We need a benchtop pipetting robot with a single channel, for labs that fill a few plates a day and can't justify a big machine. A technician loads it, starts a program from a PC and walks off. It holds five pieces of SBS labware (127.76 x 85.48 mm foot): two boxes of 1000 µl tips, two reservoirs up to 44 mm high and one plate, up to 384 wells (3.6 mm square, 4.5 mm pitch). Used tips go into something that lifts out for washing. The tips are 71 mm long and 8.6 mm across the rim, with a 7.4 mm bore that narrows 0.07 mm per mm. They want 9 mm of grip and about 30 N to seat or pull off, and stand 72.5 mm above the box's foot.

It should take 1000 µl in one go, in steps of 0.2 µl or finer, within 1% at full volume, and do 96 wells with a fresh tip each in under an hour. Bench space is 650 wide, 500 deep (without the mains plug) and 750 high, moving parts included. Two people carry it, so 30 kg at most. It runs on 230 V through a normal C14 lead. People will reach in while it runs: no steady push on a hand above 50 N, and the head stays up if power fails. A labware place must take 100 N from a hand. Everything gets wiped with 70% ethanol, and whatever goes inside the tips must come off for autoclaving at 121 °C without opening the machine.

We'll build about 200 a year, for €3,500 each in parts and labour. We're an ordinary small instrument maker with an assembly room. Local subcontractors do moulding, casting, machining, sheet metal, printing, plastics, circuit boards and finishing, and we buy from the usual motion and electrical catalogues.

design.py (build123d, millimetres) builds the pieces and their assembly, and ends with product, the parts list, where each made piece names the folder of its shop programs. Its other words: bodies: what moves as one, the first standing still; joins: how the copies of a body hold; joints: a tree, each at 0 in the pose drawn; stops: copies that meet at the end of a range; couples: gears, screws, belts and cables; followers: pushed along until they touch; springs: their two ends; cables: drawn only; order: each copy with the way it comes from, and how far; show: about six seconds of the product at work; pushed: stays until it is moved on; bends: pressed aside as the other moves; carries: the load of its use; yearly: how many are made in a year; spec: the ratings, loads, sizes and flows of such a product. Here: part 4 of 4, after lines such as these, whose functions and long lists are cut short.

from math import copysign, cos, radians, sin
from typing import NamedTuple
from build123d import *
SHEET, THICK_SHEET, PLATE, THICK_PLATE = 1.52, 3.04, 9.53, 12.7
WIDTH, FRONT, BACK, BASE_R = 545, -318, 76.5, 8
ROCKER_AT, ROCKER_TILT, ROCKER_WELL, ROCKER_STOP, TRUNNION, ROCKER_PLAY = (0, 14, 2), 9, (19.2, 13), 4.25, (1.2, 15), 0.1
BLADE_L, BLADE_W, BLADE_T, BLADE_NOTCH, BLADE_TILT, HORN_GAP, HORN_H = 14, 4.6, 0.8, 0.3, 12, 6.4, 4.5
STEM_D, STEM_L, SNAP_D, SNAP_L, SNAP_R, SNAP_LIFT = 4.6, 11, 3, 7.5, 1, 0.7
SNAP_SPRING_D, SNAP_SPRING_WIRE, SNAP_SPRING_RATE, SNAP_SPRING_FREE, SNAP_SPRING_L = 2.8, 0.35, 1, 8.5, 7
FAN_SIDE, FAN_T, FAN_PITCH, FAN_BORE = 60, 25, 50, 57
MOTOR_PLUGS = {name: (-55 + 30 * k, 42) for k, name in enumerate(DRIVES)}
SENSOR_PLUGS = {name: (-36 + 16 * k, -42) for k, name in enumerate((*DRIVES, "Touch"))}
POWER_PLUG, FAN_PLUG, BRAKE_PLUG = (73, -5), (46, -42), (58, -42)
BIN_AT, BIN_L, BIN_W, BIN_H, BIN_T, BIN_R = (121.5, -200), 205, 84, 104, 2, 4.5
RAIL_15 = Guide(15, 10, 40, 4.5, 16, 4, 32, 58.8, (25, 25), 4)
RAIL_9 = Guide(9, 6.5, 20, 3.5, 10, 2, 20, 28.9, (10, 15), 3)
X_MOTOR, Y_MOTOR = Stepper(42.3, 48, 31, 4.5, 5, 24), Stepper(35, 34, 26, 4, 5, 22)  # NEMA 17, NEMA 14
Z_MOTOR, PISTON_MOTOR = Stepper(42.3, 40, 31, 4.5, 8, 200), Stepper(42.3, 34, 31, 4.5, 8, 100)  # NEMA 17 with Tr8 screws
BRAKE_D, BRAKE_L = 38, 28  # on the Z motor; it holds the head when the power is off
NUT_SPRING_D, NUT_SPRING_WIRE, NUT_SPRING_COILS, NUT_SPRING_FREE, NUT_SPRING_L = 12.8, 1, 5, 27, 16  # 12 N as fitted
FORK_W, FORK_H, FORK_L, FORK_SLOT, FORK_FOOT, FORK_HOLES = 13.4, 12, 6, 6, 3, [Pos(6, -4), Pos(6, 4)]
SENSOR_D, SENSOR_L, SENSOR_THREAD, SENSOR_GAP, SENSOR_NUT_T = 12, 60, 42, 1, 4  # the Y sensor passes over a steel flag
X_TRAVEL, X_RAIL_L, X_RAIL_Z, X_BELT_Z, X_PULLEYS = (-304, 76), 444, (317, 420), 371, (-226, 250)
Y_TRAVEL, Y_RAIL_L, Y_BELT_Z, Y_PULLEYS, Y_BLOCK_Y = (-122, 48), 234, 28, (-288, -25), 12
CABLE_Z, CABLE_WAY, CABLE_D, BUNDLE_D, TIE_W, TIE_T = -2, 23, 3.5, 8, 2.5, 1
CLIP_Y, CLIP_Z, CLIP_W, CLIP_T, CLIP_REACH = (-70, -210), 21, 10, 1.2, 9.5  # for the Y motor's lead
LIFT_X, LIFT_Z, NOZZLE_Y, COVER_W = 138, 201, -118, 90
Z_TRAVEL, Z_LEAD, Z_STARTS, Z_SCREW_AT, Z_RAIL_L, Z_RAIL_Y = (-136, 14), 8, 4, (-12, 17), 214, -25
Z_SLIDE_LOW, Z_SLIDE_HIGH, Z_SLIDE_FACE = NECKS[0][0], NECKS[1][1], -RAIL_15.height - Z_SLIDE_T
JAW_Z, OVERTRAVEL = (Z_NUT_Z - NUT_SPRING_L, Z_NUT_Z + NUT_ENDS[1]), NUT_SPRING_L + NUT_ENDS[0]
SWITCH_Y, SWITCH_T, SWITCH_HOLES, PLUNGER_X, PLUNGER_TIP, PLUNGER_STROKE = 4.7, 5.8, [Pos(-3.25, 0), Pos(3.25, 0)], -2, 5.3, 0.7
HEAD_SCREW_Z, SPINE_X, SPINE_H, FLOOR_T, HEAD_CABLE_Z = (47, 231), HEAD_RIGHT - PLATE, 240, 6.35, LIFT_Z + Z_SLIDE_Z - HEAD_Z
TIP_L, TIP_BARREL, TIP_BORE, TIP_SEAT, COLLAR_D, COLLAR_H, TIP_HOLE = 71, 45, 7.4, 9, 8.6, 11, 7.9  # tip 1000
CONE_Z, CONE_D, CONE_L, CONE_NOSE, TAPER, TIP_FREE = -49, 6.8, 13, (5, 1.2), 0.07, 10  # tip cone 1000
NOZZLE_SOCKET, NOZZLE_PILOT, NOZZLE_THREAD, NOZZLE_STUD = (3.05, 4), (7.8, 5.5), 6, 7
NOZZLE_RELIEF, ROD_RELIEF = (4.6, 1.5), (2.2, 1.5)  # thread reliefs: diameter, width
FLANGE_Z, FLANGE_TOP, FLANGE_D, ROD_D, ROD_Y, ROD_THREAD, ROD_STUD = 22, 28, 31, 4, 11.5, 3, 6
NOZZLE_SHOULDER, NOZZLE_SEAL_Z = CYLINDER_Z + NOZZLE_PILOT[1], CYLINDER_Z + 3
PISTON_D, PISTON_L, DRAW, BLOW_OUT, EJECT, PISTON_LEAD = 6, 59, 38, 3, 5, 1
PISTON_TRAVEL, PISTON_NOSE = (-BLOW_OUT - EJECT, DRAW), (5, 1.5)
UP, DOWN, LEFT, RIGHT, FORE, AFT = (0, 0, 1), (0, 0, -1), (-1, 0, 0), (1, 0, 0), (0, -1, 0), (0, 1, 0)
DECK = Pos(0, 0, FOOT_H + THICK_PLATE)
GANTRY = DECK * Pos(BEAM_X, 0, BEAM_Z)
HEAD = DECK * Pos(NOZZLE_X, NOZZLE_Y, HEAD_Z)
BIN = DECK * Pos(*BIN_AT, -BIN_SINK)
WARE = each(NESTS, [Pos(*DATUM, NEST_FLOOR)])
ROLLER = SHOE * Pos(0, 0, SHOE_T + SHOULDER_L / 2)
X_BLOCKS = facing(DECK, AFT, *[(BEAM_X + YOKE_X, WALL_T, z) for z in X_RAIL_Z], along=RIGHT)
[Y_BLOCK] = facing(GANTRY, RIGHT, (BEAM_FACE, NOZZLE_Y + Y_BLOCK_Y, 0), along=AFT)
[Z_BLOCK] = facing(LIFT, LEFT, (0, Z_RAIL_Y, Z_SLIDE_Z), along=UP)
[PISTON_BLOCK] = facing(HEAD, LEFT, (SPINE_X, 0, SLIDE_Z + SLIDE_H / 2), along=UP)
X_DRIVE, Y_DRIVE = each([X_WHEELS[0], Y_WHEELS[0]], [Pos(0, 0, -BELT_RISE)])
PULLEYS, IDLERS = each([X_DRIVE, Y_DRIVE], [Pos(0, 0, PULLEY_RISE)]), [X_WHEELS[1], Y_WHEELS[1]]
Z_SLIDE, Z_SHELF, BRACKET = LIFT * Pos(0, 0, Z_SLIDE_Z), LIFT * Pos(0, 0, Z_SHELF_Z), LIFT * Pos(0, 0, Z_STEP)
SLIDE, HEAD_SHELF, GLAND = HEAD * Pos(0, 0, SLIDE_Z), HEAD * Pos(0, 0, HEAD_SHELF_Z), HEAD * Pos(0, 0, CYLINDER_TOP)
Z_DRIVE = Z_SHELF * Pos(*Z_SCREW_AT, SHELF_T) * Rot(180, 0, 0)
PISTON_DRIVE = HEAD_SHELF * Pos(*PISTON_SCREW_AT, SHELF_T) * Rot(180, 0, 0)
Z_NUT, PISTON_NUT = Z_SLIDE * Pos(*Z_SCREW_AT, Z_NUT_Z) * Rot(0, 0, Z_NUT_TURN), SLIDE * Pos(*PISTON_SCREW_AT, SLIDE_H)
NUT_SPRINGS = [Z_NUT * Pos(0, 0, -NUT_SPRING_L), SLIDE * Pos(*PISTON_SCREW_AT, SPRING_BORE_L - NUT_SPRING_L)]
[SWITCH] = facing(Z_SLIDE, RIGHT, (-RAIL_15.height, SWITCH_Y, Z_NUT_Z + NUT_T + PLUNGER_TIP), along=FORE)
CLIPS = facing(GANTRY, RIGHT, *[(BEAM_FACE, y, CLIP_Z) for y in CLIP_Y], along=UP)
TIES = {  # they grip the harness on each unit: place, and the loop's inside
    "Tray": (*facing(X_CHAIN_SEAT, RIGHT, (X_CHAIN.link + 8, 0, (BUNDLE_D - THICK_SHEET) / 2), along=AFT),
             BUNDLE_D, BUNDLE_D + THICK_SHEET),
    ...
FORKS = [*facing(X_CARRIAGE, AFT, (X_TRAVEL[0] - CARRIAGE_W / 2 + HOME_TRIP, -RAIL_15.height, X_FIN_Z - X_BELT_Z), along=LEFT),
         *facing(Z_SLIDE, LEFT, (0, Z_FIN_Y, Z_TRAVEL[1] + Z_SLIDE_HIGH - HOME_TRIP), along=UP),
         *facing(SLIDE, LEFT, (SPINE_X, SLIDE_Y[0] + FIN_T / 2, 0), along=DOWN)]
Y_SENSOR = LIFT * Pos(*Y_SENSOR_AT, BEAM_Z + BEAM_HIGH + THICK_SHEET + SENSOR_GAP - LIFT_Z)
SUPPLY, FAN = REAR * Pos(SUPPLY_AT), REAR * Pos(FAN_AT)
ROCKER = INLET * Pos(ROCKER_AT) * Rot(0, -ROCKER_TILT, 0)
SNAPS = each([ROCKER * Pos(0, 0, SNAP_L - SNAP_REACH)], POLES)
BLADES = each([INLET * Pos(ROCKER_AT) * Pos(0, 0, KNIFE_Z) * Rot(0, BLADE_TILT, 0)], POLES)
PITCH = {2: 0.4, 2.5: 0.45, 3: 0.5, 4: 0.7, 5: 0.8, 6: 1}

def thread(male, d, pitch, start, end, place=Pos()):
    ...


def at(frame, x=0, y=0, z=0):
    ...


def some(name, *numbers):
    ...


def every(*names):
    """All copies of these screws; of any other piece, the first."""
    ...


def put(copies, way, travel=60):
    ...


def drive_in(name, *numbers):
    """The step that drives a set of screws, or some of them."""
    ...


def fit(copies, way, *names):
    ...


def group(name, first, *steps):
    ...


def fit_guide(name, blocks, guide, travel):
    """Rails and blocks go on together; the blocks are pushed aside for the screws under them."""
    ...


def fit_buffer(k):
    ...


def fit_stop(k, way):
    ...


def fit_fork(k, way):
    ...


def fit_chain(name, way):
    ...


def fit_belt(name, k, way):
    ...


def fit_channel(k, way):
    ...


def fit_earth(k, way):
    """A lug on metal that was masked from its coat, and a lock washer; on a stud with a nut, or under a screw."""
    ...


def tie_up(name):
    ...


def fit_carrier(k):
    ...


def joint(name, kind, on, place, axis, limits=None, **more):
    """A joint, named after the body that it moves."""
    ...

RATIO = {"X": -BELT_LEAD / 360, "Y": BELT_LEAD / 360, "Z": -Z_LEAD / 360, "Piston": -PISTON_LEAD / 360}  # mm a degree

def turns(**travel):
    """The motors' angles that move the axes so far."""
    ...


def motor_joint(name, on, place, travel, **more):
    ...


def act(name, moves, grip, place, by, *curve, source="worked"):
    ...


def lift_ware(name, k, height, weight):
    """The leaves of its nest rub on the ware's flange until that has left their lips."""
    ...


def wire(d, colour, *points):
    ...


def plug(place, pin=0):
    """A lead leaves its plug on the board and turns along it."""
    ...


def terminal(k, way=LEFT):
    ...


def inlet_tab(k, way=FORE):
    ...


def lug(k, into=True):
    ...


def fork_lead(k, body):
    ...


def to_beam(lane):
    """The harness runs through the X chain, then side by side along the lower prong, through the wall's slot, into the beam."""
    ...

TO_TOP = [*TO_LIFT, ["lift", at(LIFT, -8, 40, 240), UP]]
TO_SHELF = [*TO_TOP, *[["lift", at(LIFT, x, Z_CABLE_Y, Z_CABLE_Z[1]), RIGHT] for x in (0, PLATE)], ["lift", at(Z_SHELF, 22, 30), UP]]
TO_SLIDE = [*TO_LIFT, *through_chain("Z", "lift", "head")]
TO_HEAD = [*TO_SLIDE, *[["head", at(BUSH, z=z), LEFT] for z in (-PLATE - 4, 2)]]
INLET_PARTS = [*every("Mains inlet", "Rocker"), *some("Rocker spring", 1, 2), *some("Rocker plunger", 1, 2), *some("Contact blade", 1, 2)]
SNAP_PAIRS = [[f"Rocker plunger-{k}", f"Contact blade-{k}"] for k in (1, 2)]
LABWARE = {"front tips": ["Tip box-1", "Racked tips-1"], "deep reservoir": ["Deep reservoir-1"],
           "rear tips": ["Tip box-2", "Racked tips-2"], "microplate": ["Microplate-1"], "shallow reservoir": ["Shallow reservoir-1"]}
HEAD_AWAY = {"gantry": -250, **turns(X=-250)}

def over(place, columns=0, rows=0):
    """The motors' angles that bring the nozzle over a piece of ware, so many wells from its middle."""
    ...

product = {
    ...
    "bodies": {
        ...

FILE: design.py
        "lift": [*every("Y carriage", "Y block", "Z plate", "Z rail", "Z shelf", "Z motor", "Z shield", "Z cover", "Y bracket",
                        "Y sensor", "Y carriage screw", "Z plate screw", "Z rail screw", "Z shelf screw", "Z motor screw",
                        "Shield screw", "Shield foot screw", "Z front screw", "Z back screw", "Y bracket screw", "Z lid", "Arm tie",
                        "Y chain end", "Y chain end screw", "Chain post", "Chain post screw", "Z chain", "Z chain screw"),
                 "Belt clamp-2", *some("Clamp screw", 3, 4), *some("Y sensor nut", 1, 2), "Home sensor-2", *some("Fork screw", 3, 4),
                 "Stop block-3", *some("Stop block screw", 5, 6), *some("Buffer", 5, 6), *some("Buffer stud", 5, 6)],
        "Z nut": ["Z nut-1"],
        "head": [*every("Z slide", "Z block", "Spine", "Head floor", "Head shelf", "Piston motor", "Piston rail", "Cylinder",
                        "Guide bush", "Gland", "Piston seal", "Nozzle seal", "Nozzle", "Ejector spring", "Head cover", "Head lid",
                        "Z slide screw", "Spine screw", "Floor screw", "Head shelf screw", "Piston motor screw", "Piston rail screw",
                        "Cylinder screw", "Gland screw", "Head cover screw", "Spine tie", "Cable bush", "Nut spring", "Touch switch",
                        "Switch screw", "Z chain end", "Z chain end screw"),
                 *some("Nut pin", 1, 2), "Buffer-7", "Buffer stud-7", "Home sensor-3", *some("Fork screw", 5, 6)],
        "piston": [*every("Piston slide", "Piston block", "Piston nut", "Counter nut", "Piston", "Piston slide screw", "Piston nut screw",
                          "Piston screw", "Wave washer"), "Nut spring-2"],
        "ejector": ["Ejector-1", "Push rod-1", "Push rod-2"],
        "X motor": ["X shaft-1", "Pulley-1", *some("Set screw", 1, 2)], "X idler": ["Idler-1"],
        "Y motor": ["Y shaft-1", "Pulley-2", *some("Set screw", 3, 4)], "Y idler": ["Idler-2"],
        "Z motor": ["Z lead screw-1"], "Piston motor": ["Piston lead screw-1"],
        "fan": ["Fan rotor-1"], "touch": ["Touch plunger-1"], "roller": ["Roller-1"], "tip": ["Tip-1"],
        "switch": ["Rocker-1", *some("Rocker spring", 1, 2)],
        **{f"plunger {k}": some("Rocker plunger", k) for k in (1, 2)}, **{f"contact {k}": some("Contact blade", k) for k in (1, 2)},
        "bin": ["Bin trough-1", *some("Bin end", 1, 2)],
        **LABWARE,
    },
    "joins": [
        ["Head lid-1", "Head cover-1", "weld"], ["Z lid-1", "Z cover-1", "weld"],
        *[[end, "Bin trough-1", "weld"] for end in some("Bin end", 1, 2)],
        # Studs, standoffs and nuts are clinched: the sheet flows under a knurled head, which is not drawn
        *[[copy, "Rear panel-1", "press"] for copy in some("Earth stud", 1, 2) + some("Standoff", 1, 2, 3, 4)],
        ["Earth stud-3", "Rim-1", "press"], *[[f"Clinch nut-{k}", f"Channel-{k}", "press"] for k in (1, 2)],
        ["Cable bush-1", "Spine-1", "snap"], *[[pin, "Z slide-1", "press"] for pin in some("Nut pin", 1, 2)],
        *[[f"{name} tie-1", copy, "tie"] for name, copy in zip(TIES, every("Chain tray", "Yoke", "Y carriage", "Spine"))],
    ],
    "joints": [
        joint("gantry", "slide", "frame", X_BLOCKS[0], RIGHT, X_TRAVEL),
        joint("lift", "slide", "gantry", Y_BLOCK, AFT, Y_TRAVEL),
        joint("Z nut", "slide", "lift", Z_NUT, UP, Z_TRAVEL),
        joint("head", "slide", "Z nut", Z_NUT, UP, (0, OVERTRAVEL)),
        joint("touch", "slide", "head", SWITCH * Pos(PLUNGER_X, 4, SWITCH_T / 2), DOWN, (0, PLUNGER_STROKE)),
        joint("piston", "slide", "head", PISTON_BLOCK, UP, PISTON_TRAVEL),
        joint("ejector", "slide", "head", HEAD, UP, (-EJECT, 0)),
        motor_joint("X", "frame", X_DRIVE, X_TRAVEL),
        motor_joint("Y", "gantry", Y_DRIVE, Y_TRAVEL),
        # The whole stroke is free over the bin
        motor_joint("Z", "lift", Z_DRIVE, Z_TRAVEL, after={**turns(Y=BIN_AT[1] - NOZZLE_Y), "bin": 0},
                    holds_by=["Z lead screw-1", "Z motor-1"]),
        motor_joint("Piston", "head", PISTON_DRIVE, PISTON_TRAVEL, after={"tip": TIP_FREE}),
        joint("X idler", "hinge", "frame", IDLERS[0], UP),
        joint("Y idler", "hinge", "gantry", IDLERS[1], UP),
        joint("roller", "hinge", "gantry", ROLLER, AFT),
        joint("fan", "hinge", "frame", FAN, FORE),
        joint("switch", "hinge", "frame", ROCKER, UP, (0, 2 * ROCKER_TILT), holds_by=SNAP_PAIRS[0]),
        *[joint(f"plunger {k}", "slide", "switch", place, [round(v, 4) for v in Plane(place).z_dir], (0, SNAP_LIFT))
          for k, place in enumerate(SNAPS, 1)],
        *[joint(f"contact {k}", "hinge", "frame", place, DOWN, (0, 2 * BLADE_TILT)) for k, place in enumerate(BLADES, 1)],
        # The tip's collar stretches on the cone; it falls once it is pushed 0.5 and leaves the cone at 9
        joint("tip", "slide", "head", HEAD * Pos(0, 0, CONE_Z + TIP_SEAT / 2), DOWN, (0, TIP_FREE), comes_out=True,
              holds_by=["Tip-1", "Nozzle-1"]),
        *[joint(name, "slide", "frame", place, UP, (0, 15), loose=True) for name, place in zip(LABWARE, WARE[:4])],
        # The gantry stands over these two and moves away first
        joint("shallow reservoir", "slide", "frame", WARE[4], UP, (0, 15), loose=True, after=HEAD_AWAY),
        joint("bin", "slide", "frame", BIN, UP, (0, 25), loose=True, after=HEAD_AWAY),
    ],
    "couples": [  # the clamps ride on their belts' straight runs, 40 mm a turn; the belts are drawn standing still
        {"follows": "gantry", "drive": "X motor", "ratio": RATIO["X"], "between": ["Belt clamp-1", "Pulley-1"], "belt": "X belt-1"},
        {"follows": "lift", "drive": "Y motor", "ratio": RATIO["Y"], "between": ["Belt clamp-2", "Pulley-2"], "belt": "Y belt-1"},
        {"follows": "X idler", "drive": "X motor", "between": ["Idler-1", "Pulley-1"], "belt": "X belt-1"},
        {"follows": "Y idler", "drive": "Y motor", "between": ["Idler-2", "Pulley-2"], "belt": "Y belt-1"},
        {"follows": "Z nut", "drive": "Z motor", "ratio": RATIO["Z"], "between": ["Z nut-1", "Z lead screw-1"], "starts": Z_STARTS},
        *[{"follows": "piston", "drive": "Piston motor", "ratio": RATIO["Piston"], "between": [nut, "Piston lead screw-1"]}
          for nut in every("Piston nut", "Counter nut")],
    ],
    "followers": [{"joint": "ejector", "between": ["Push rod-1", "Piston slide-1"], "toward": 1},
                  {"joint": "touch", "between": ["Touch plunger-1", "Z nut-1"], "toward": 1},
                  *[{"joint": f"contact {k}", "between": [f"Contact blade-{k}", "Rocker-1"], "pushed": True} for k in (1, 2)],
                  *[{"joint": f"plunger {k}", "between": pair, "toward": -1} for k, pair in enumerate(SNAP_PAIRS, 1)]],
    "stops": [
        *[{"joint": name, "at": travel[end], "between": [carriage, f"Buffer-{first + end}"]} for end in (0, 1)
          for name, travel, carriage, first in (("gantry", X_TRAVEL, "X carriage-1", 1), ("lift", Y_TRAVEL, "Y carriage-1", 3),
                                                ("Z nut", Z_TRAVEL, "Z slide-1", 5))],
        *[{"joint": "head", "at": end, "between": ["Z slide-1", "Z nut-1"]} for end in (0, OVERTRAVEL)],
        {"joint": "piston", "at": DRAW, "between": ["Piston slide-1", "Buffer-7"]},
        {"joint": "piston", "at": PISTON_TRAVEL[0], "between": ["Piston slide-1", "Gland-1"]},
        {"joint": "ejector", "at": 0, "between": ["Ejector-1", "Cylinder-1"]},
        *[{"joint": "switch", "at": end, "between": ["Rocker-1", "Mains inlet-1"]} for end in (0, 2 * ROCKER_TILT)],
    ],
    "springs": [{"copy": "Ejector spring-1", "from": ["head", at(HEAD, z=FLOOR_T)], "to": ["ejector", at(HEAD, z=FLANGE_Z)]},
                *[{"copy": f"Nut spring-{k + 1}", "from": [low, at(NUT_SPRINGS[k])], "to": [high, at(NUT_SPRINGS[k], z=NUT_SPRING_L)]}
                  for k, (low, high) in enumerate((("head", "Z nut"), ("piston", "piston")))],
                *[{"copy": f"Rocker spring-{k}", "from": [f"plunger {k}", at(place)], "to": ["switch", at(place, z=SNAP_SPRING_L)]}
                  for k, place in enumerate(SNAPS, 1)]],
    "bends": [[f"Nest leaf-{2 * k + side}", copies[0]] for k, copies in enumerate(LABWARE.values()) for side in (1, 2)],

    "cables": [
        wire(2.5, "brown", inlet_tab(5), inlet_tab(3, AFT)), wire(2.5, "brown", inlet_tab(0), terminal(0)),
        wire(2.5, "blue", inlet_tab(6), inlet_tab(4, AFT)), wire(2.5, "blue", inlet_tab(1), terminal(1)),
        wire(2.5, "green and yellow", inlet_tab(2), lug(0)),
        wire(2.5, "green and yellow", lug(1, False), ["frame", at(SUPPLY, 100, -10, 22), DOWN], terminal(2)),
        *[wire(2.5, "green and yellow", lug(k, False), lug(k + 1)) for k in (1, 2, 3)],
        wire(2.2, "black", *plug((POWER_PLUG[0], POWER_PLUG[1] + 5)), ["frame", at(SUPPLY, 55, -12, 40), RIGHT],
             terminal(3, AFT)),
        wire(2.2, "red", *plug(POWER_PLUG), ["frame", at(SUPPLY, 55, 7, 40), RIGHT], terminal(5, AFT)),
        *[wire(1.2, colour, *plug(FAN_PLUG, pin), ["frame", at(FAN, 2 * pin, -FAN_SIDE / 2, 5), UP])
          for pin, colour in enumerate(("red", "black"))],
        # Four cores to each motor, three to each sensor, two to the brake and to the touch switch
        wire(CABLE_D, "grey", *plug(MOTOR_PLUGS["X"]), ["frame", at(X_DRIVE, z=-X_MOTOR.length), UP]),
        wire(CABLE_D, "grey", *plug(MOTOR_PLUGS["Y"]), *to_beam(6), *[["gantry", at(clip, z=CLIP_T + CABLE_D / 2), FORE] for clip in CLIPS],
             ["gantry", at(GANTRY, -12, -257, CLIP_Z), FORE], ["gantry", at(GANTRY, -10, -265, 5), DOWN],
             ["gantry", at(Y_DRIVE, -Y_MOTOR.side / 2, -10, -18), FORE]),
        wire(CABLE_D, "grey", *plug(MOTOR_PLUGS["Z"]), *to_beam(2), *TO_SHELF, ["lift", at(Z_DRIVE, Z_MOTOR.side / 2, 0, -34), LEFT]),
        wire(CABLE_D, "grey", *plug(MOTOR_PLUGS["Piston"]), *to_beam(4), *TO_HEAD, ["head", at(HEAD_SHELF, 22, Z_RAIL_Y, 10), UP],
             ["head", at(TIES["Spine"][0], y=PLATE / 2), UP], ["head", at(PISTON_DRIVE, 10, PISTON_MOTOR.side / 2, -30), AFT]),
        wire(2, "black", *plug(BRAKE_PLUG), *to_beam(0), *TO_SHELF, ["lift", at(Z_DRIVE, BRAKE_D / 2, 0, -50), LEFT]),
        wire(2.5, "black", *plug(SENSOR_PLUGS["X"]), ["frame", at(DECK, -200, 55, 280), UP], ["frame", at(DECK, -199, 28, 330), UP],
             fork_lead(0, "frame")),
        wire(2.5, "black", *plug(SENSOR_PLUGS["Y"]), *to_beam(1), *TO_SHELF, ["lift", at(Y_SENSOR, z=SENSOR_L), DOWN]),
        wire(2.5, "black", *plug(SENSOR_PLUGS["Z"]), *to_beam(3), *TO_TOP, ["lift", at(Z_SHELF, -2, 28, -2), FORE],
             ["lift", at(FORKS[1], 1.5 * FORK_L - 1, FORK_W / 2, FORK_FOOT / 2), FORE]),
        wire(2.5, "black", *plug(SENSOR_PLUGS["Piston"]), *to_beam(5), *TO_HEAD,
             *[["head", at(HEAD, 28, -37, z), DOWN] for z in (165, 98)], fork_lead(2, "head")),
        wire(2, "black", *plug(SENSOR_PLUGS["Touch"]), *to_beam(7), *TO_SLIDE, ["head", at(Z_SLIDE, -21, SWITCH_Y, Z_SLIDE_HIGH + 3), RIGHT],
             ["head", at(SWITCH, 0, -4.9, SWITCH_T / 2), DOWN]),
    ],
    # Lead screws, nozzle, rods and nuts are screwed in, not pushed; the cables are laid before ties and covers go on
    "order": [
        {"put": ["Base-1"]},
        *[put([f"Foot-{k}", f"Foot washer-{k}"], DOWN) for k in (1, 2, 3, 4)], drive_in("Foot screw"),
        *fit_earth(5, UP), put("Wall seal", UP),
        *[step for k in range(1, 6) for step in fit_carrier(k)],
        *fit(some("Upright", 1, 2), UP, "Upright screw"), fit_buffer(2),
        group("wall", "Wall-1", *fit_guide("X", X_BLOCKS, RAIL_15, X_TRAVEL), *fit_stop(1, AFT), *fit_fork(1, AFT),
              group("X drive", "X shelf-1", *fit(every("X motor", "X shaft"), DOWN, "X motor screw")),
              *fit(["@X drive"], AFT, "X shelf screw"), *fit_belt("X", 1, AFT), *fit("Yoke", FORE, "Yoke screw"),
              *fit("Chain tray", AFT, "Tray screw"), *fit_chain("X", AFT),
              *fit_channel(1, DOWN), *fit_channel(2, UP), *fit_earth(4, AFT), tie_up("Tray"), tie_up("Yoke")),
        {"put": ["@wall"], "path": [[0, 0, 2], [0, -50, 0]]}, drive_in("Wall screw"),
        group("beam", "Beam-1", *fit_guide("Y", [Y_BLOCK], RAIL_15, Y_TRAVEL), *fit_stop(2, RIGHT),
              *fit(some("Cable clip", 1, 2), RIGHT, "Clip screw"), *fit("Home flag", UP, "Flag screw"),
              group("Y drive", "Y shelf-1", *fit(every("Y motor", "Y shaft"), DOWN, "Y motor screw"),
                    *fit("Beam end", FORE, "Y shelf screw")),
              *fit(["@Y drive"], RIGHT, "Nose screw"), *fit_belt("Y", 2, RIGHT), tie_up("Arm"), *fit("Leg", FORE, "Leg screw")),
        put(["@beam"], RIGHT), *fit(["Beam end-2"], RIGHT, "Beam screw", "Short beam screw"), fit_buffer(4),
        group("shoe", "Shoe-1", *fit("Roller", AFT, "Roller axle")), put(["@shoe"], UP), put("Shoe screw", AFT, 35),
        *fit("Y tray", DOWN, "Y tray screw"), *fit_chain("Y", RIGHT), *fit("Beam cover", RIGHT, "Beam cover screw"),
        group("Z plate", "Z plate-1", *fit("Chain post", LEFT, "Chain post screw")), *fit(["@Z plate"], LEFT, "Z plate screw"),
        *fit_guide("Z", [Z_BLOCK], RAIL_15, Z_TRAVEL), *fit_stop(3, LEFT), *fit_fork(2, LEFT),
        group("Z slide", "Z slide-1", group("Z nut", "Z nut-1", put("Nut spring", DOWN)), put(["@Z nut"], AFT),
              put(some("Nut pin", 1, 2), UP), *fit(every("Touch switch", "Touch plunger"), RIGHT, "Switch screw")),
        *fit(["@Z slide"], LEFT, "Z slide screw"), *fit_chain("Z", LEFT),
        group("Y sensor", "Y bracket-1", put("Y sensor", UP, 40), put(["Y sensor nut-2"], UP, 40), put(["Y sensor nut-1"], DOWN, 21)),
        *fit(["@Y sensor"], UP, "Y bracket screw"),
        group("Z drive", "Z shelf-1", fit_buffer(6), put(every("Z motor", "Z lead screw"), UP, 210), drive_in("Z motor screw")),
        put(["@Z drive"], UP, 200), drive_in("Z shelf screw"),
        put("Z shield", LEFT, 110), drive_in("Shield screw"), drive_in("Shield foot screw"),
        group("Z cover", "Z cover-1", put("Z lid", UP)), put(["@Z cover"], UP, 370), drive_in("Z front screw"), drive_in("Z back screw"),
        group("head", "Spine-1", put("Cable bush", LEFT, 12), *fit_guide("Piston", [PISTON_BLOCK], RAIL_9, PISTON_TRAVEL), *fit_fork(3, LEFT),
              group("cylinder", "Cylinder-1", put("Piston seal", UP), put("Guide bush", UP), *fit("Gland", UP, "Gland screw"),
                    put("Piston", UP)),
              *fit(["@cylinder"], LEFT, "Cylinder screw"), *fit("Piston slide", LEFT, "Piston slide screw"),
              *fit("Wave washer", UP, "Piston screw"), *fit("Piston nut", UP, "Piston nut screw"),
              put(["Nut spring-2"], DOWN), put("Counter nut", DOWN),
              group("piston drive", "Head shelf-1", fit_buffer(7),
                    put(every("Piston motor", "Piston lead screw"), UP, 110), drive_in("Piston motor screw")),
              put(["@piston drive"], UP, 100), drive_in("Head shelf screw"),
              group("ejector", "Ejector-1", put(some("Push rod", 1, 2), UP)), put(["@ejector"], DOWN, 140),
              put("Ejector spring", DOWN, 80), put("Head floor", DOWN, 80), drive_in("Floor screw"),
              group("nozzle", "Nozzle-1", put("Nozzle seal", UP)), put(["@nozzle"], DOWN, 90)),
        *fit(["@head"], LEFT, "Spine screw"), tie_up("Spine"),
        group("head cover", "Head cover-1", put("Head lid", UP)),
        put(["@head cover"], LEFT, 80), drive_in("Head cover screw"),
        group("rim", "Rim-1", *fit_earth(3, LEFT)), put(["@rim"], AFT, 70), drive_in("Left rim screw"), drive_in("Right rim screw"),
        group("rear panel", "Rear panel-1", put(some("Standoff", 1, 2, 3, 4), AFT), *fit_earth(1, FORE), *fit_earth(2, FORE),
              *fit(INLET_PARTS, AFT, "Inlet screw"), put(some("Inlet nut", 1, 2), FORE), put("Power supply", FORE),
              *fit(some("Supply washer", 1, 2, 3, 4), AFT, "Supply screw"), *fit(every("Fan", "Fan rotor"), FORE, "Fan screw"),
              put(some("Fan nut", 1, 2, 3, 4), FORE), *fit("Controller board", FORE, "Board screw")),
        *fit(["@rear panel"], AFT, "Rear screw", "Middle rear screw"),
        group("bin", "Bin trough-1", put(some("Bin end", 1, 2), UP, 110)),
        put(["@bin"], UP, 90), *[put(copies, UP, 15) for copies in LABWARE.values()], put("Tip", DOWN, 12),
    ],
    "show": [
        {"move": over(WARE[4], -2.5, -1.5), "seconds": 0.2},
        {"move": turns(Z=-55), "seconds": 0.5},
        {"move": turns(Piston=25), "seconds": 0.4},
        {"move": turns(Z=0), "seconds": 0.5},
        {"move": over(WARE[3], -4.25, -3.25), "seconds": 0.8},
        {"move": turns(Z=-57), "seconds": 0.5},
        {"move": turns(Piston=22), "seconds": 0.2},
        {"move": turns(Z=-20), "seconds": 0.4},
        {"move": over(WARE[1], -2.5), "seconds": 0.5},
        {"move": turns(Z=-75), "seconds": 0.5},
        {"move": turns(Piston=-BLOW_OUT), "seconds": 0.4},
        {"move": turns(Z=0), "seconds": 0.6},
        {"move": over(BIN, -3), "seconds": 0.9},
        {"move": turns(Piston=-BLOW_OUT - 1), "seconds": 0.1},
        {"move": {**turns(Piston=PISTON_TRAVEL[0]), "tip": EJECT - 1}, "seconds": 0.2},
        {"move": {"tip": TIP_FREE}, "seconds": 0.1},
    ],
    "carries": [{"on": ["Nest-1"], "newtons": 120}, {"on": ["Nozzle-1"], "newtons": 120, "way": UP}],
    "spec": {
        "size": [WIDTH, 405, 655], "grams": 27000, "volts": 230, "watts": 180,
        "mates": [["Nest-1", "SBS nest"], ["Nozzle-1", "tip cone 1000"], ["Microplate-1", "wells 384"]],
        "wetted": ["Tip-1", "Microplate-1", "Deep reservoir-1", "Shallow reservoir-1", "Bin trough-1", "Bin end-1"],
        "meets": ["water", "ethanol"], "range_c": [5, 40],
        # The airway has one mouth; "out" lies in the closed cylinder, under the piston
        "flows": [{"of": "air", "bar": 0.1, "in": at(HEAD, z=CONE_Z + 1), "out": at(HEAD, z=NOZZLE_SHOULDER + NOZZLE_STUD + 1), "bore": 2.5}],
        # Peak forces, and the motors' torques at the currents that the board's sense resistors allow
        "work": [{"drive": f"{name} motor", "by": "motor", "out": out, "travel": travel[1] - travel[0], "newtons": force, "rated": torque}
                 for name, out, travel, force, torque in (("X", "gantry", X_TRAVEL, 30, 285), ("Y", "lift", Y_TRAVEL, 12, 120),
                                                          ("Z", "Z nut", Z_TRAVEL, 40, 235), ("Piston", "piston", PISTON_TRAVEL, 60, 100))],
        "acts": [
            lift_ware("lift tip box", 0, 35, 1.2), lift_ware("lift reservoir", 1, 28, 0.7), lift_ware("lift microplate", 3, 7, 0.35),
            act("switch on", "switch", "Rocker-1", at(ROCKER, 7, 0, 2.9), [*some("Rocker spring", 1, 2), *SNAP_PAIRS],
                [0, 3], [7.5, 2.8], [10.5, -0.5], [2 * ROCKER_TILT, -1.1]),
            act("pull off a stuck tip", "tip", "Tip-1", at(HEAD, 0, -COLLAR_D / 2, CONE_Z + 3), [["Tip-1", "Nozzle-1"]],
                [0, 30], [0.5, 0], [TIP_FREE, 0]),
            act("lift bin", "bin", "Bin trough-1", at(BIN, 0, -BIN_W / 2, BIN_H - 12), [], [0, 1.3], [25, 1.3]),
        ],
    },
}
for name, male, d, start, end, places in (
        ("Nozzle", True, NOZZLE_THREAD, NOZZLE_SHOULDER + NOZZLE_RELIEF[1], NOZZLE_SHOULDER + NOZZLE_STUD, [Pos()]),
        ("Cylinder", False, NOZZLE_THREAD, NOZZLE_SHOULDER, NOZZLE_SHOULDER + NOZZLE_STUD + 0.5, [Pos()]),
        ("Push rod", True, ROD_THREAD, -ROD_STUD, -ROD_RELIEF[1], [Pos()]),
        ("Ejector", False, ROD_THREAD, FLANGE_Z, FLANGE_TOP, [Pos(0, -ROD_Y), Pos(0, ROD_Y)])):
    product["pieces"][name]["threads"] = [thread(male, d, PITCH[d], start, end, place) for place in places]
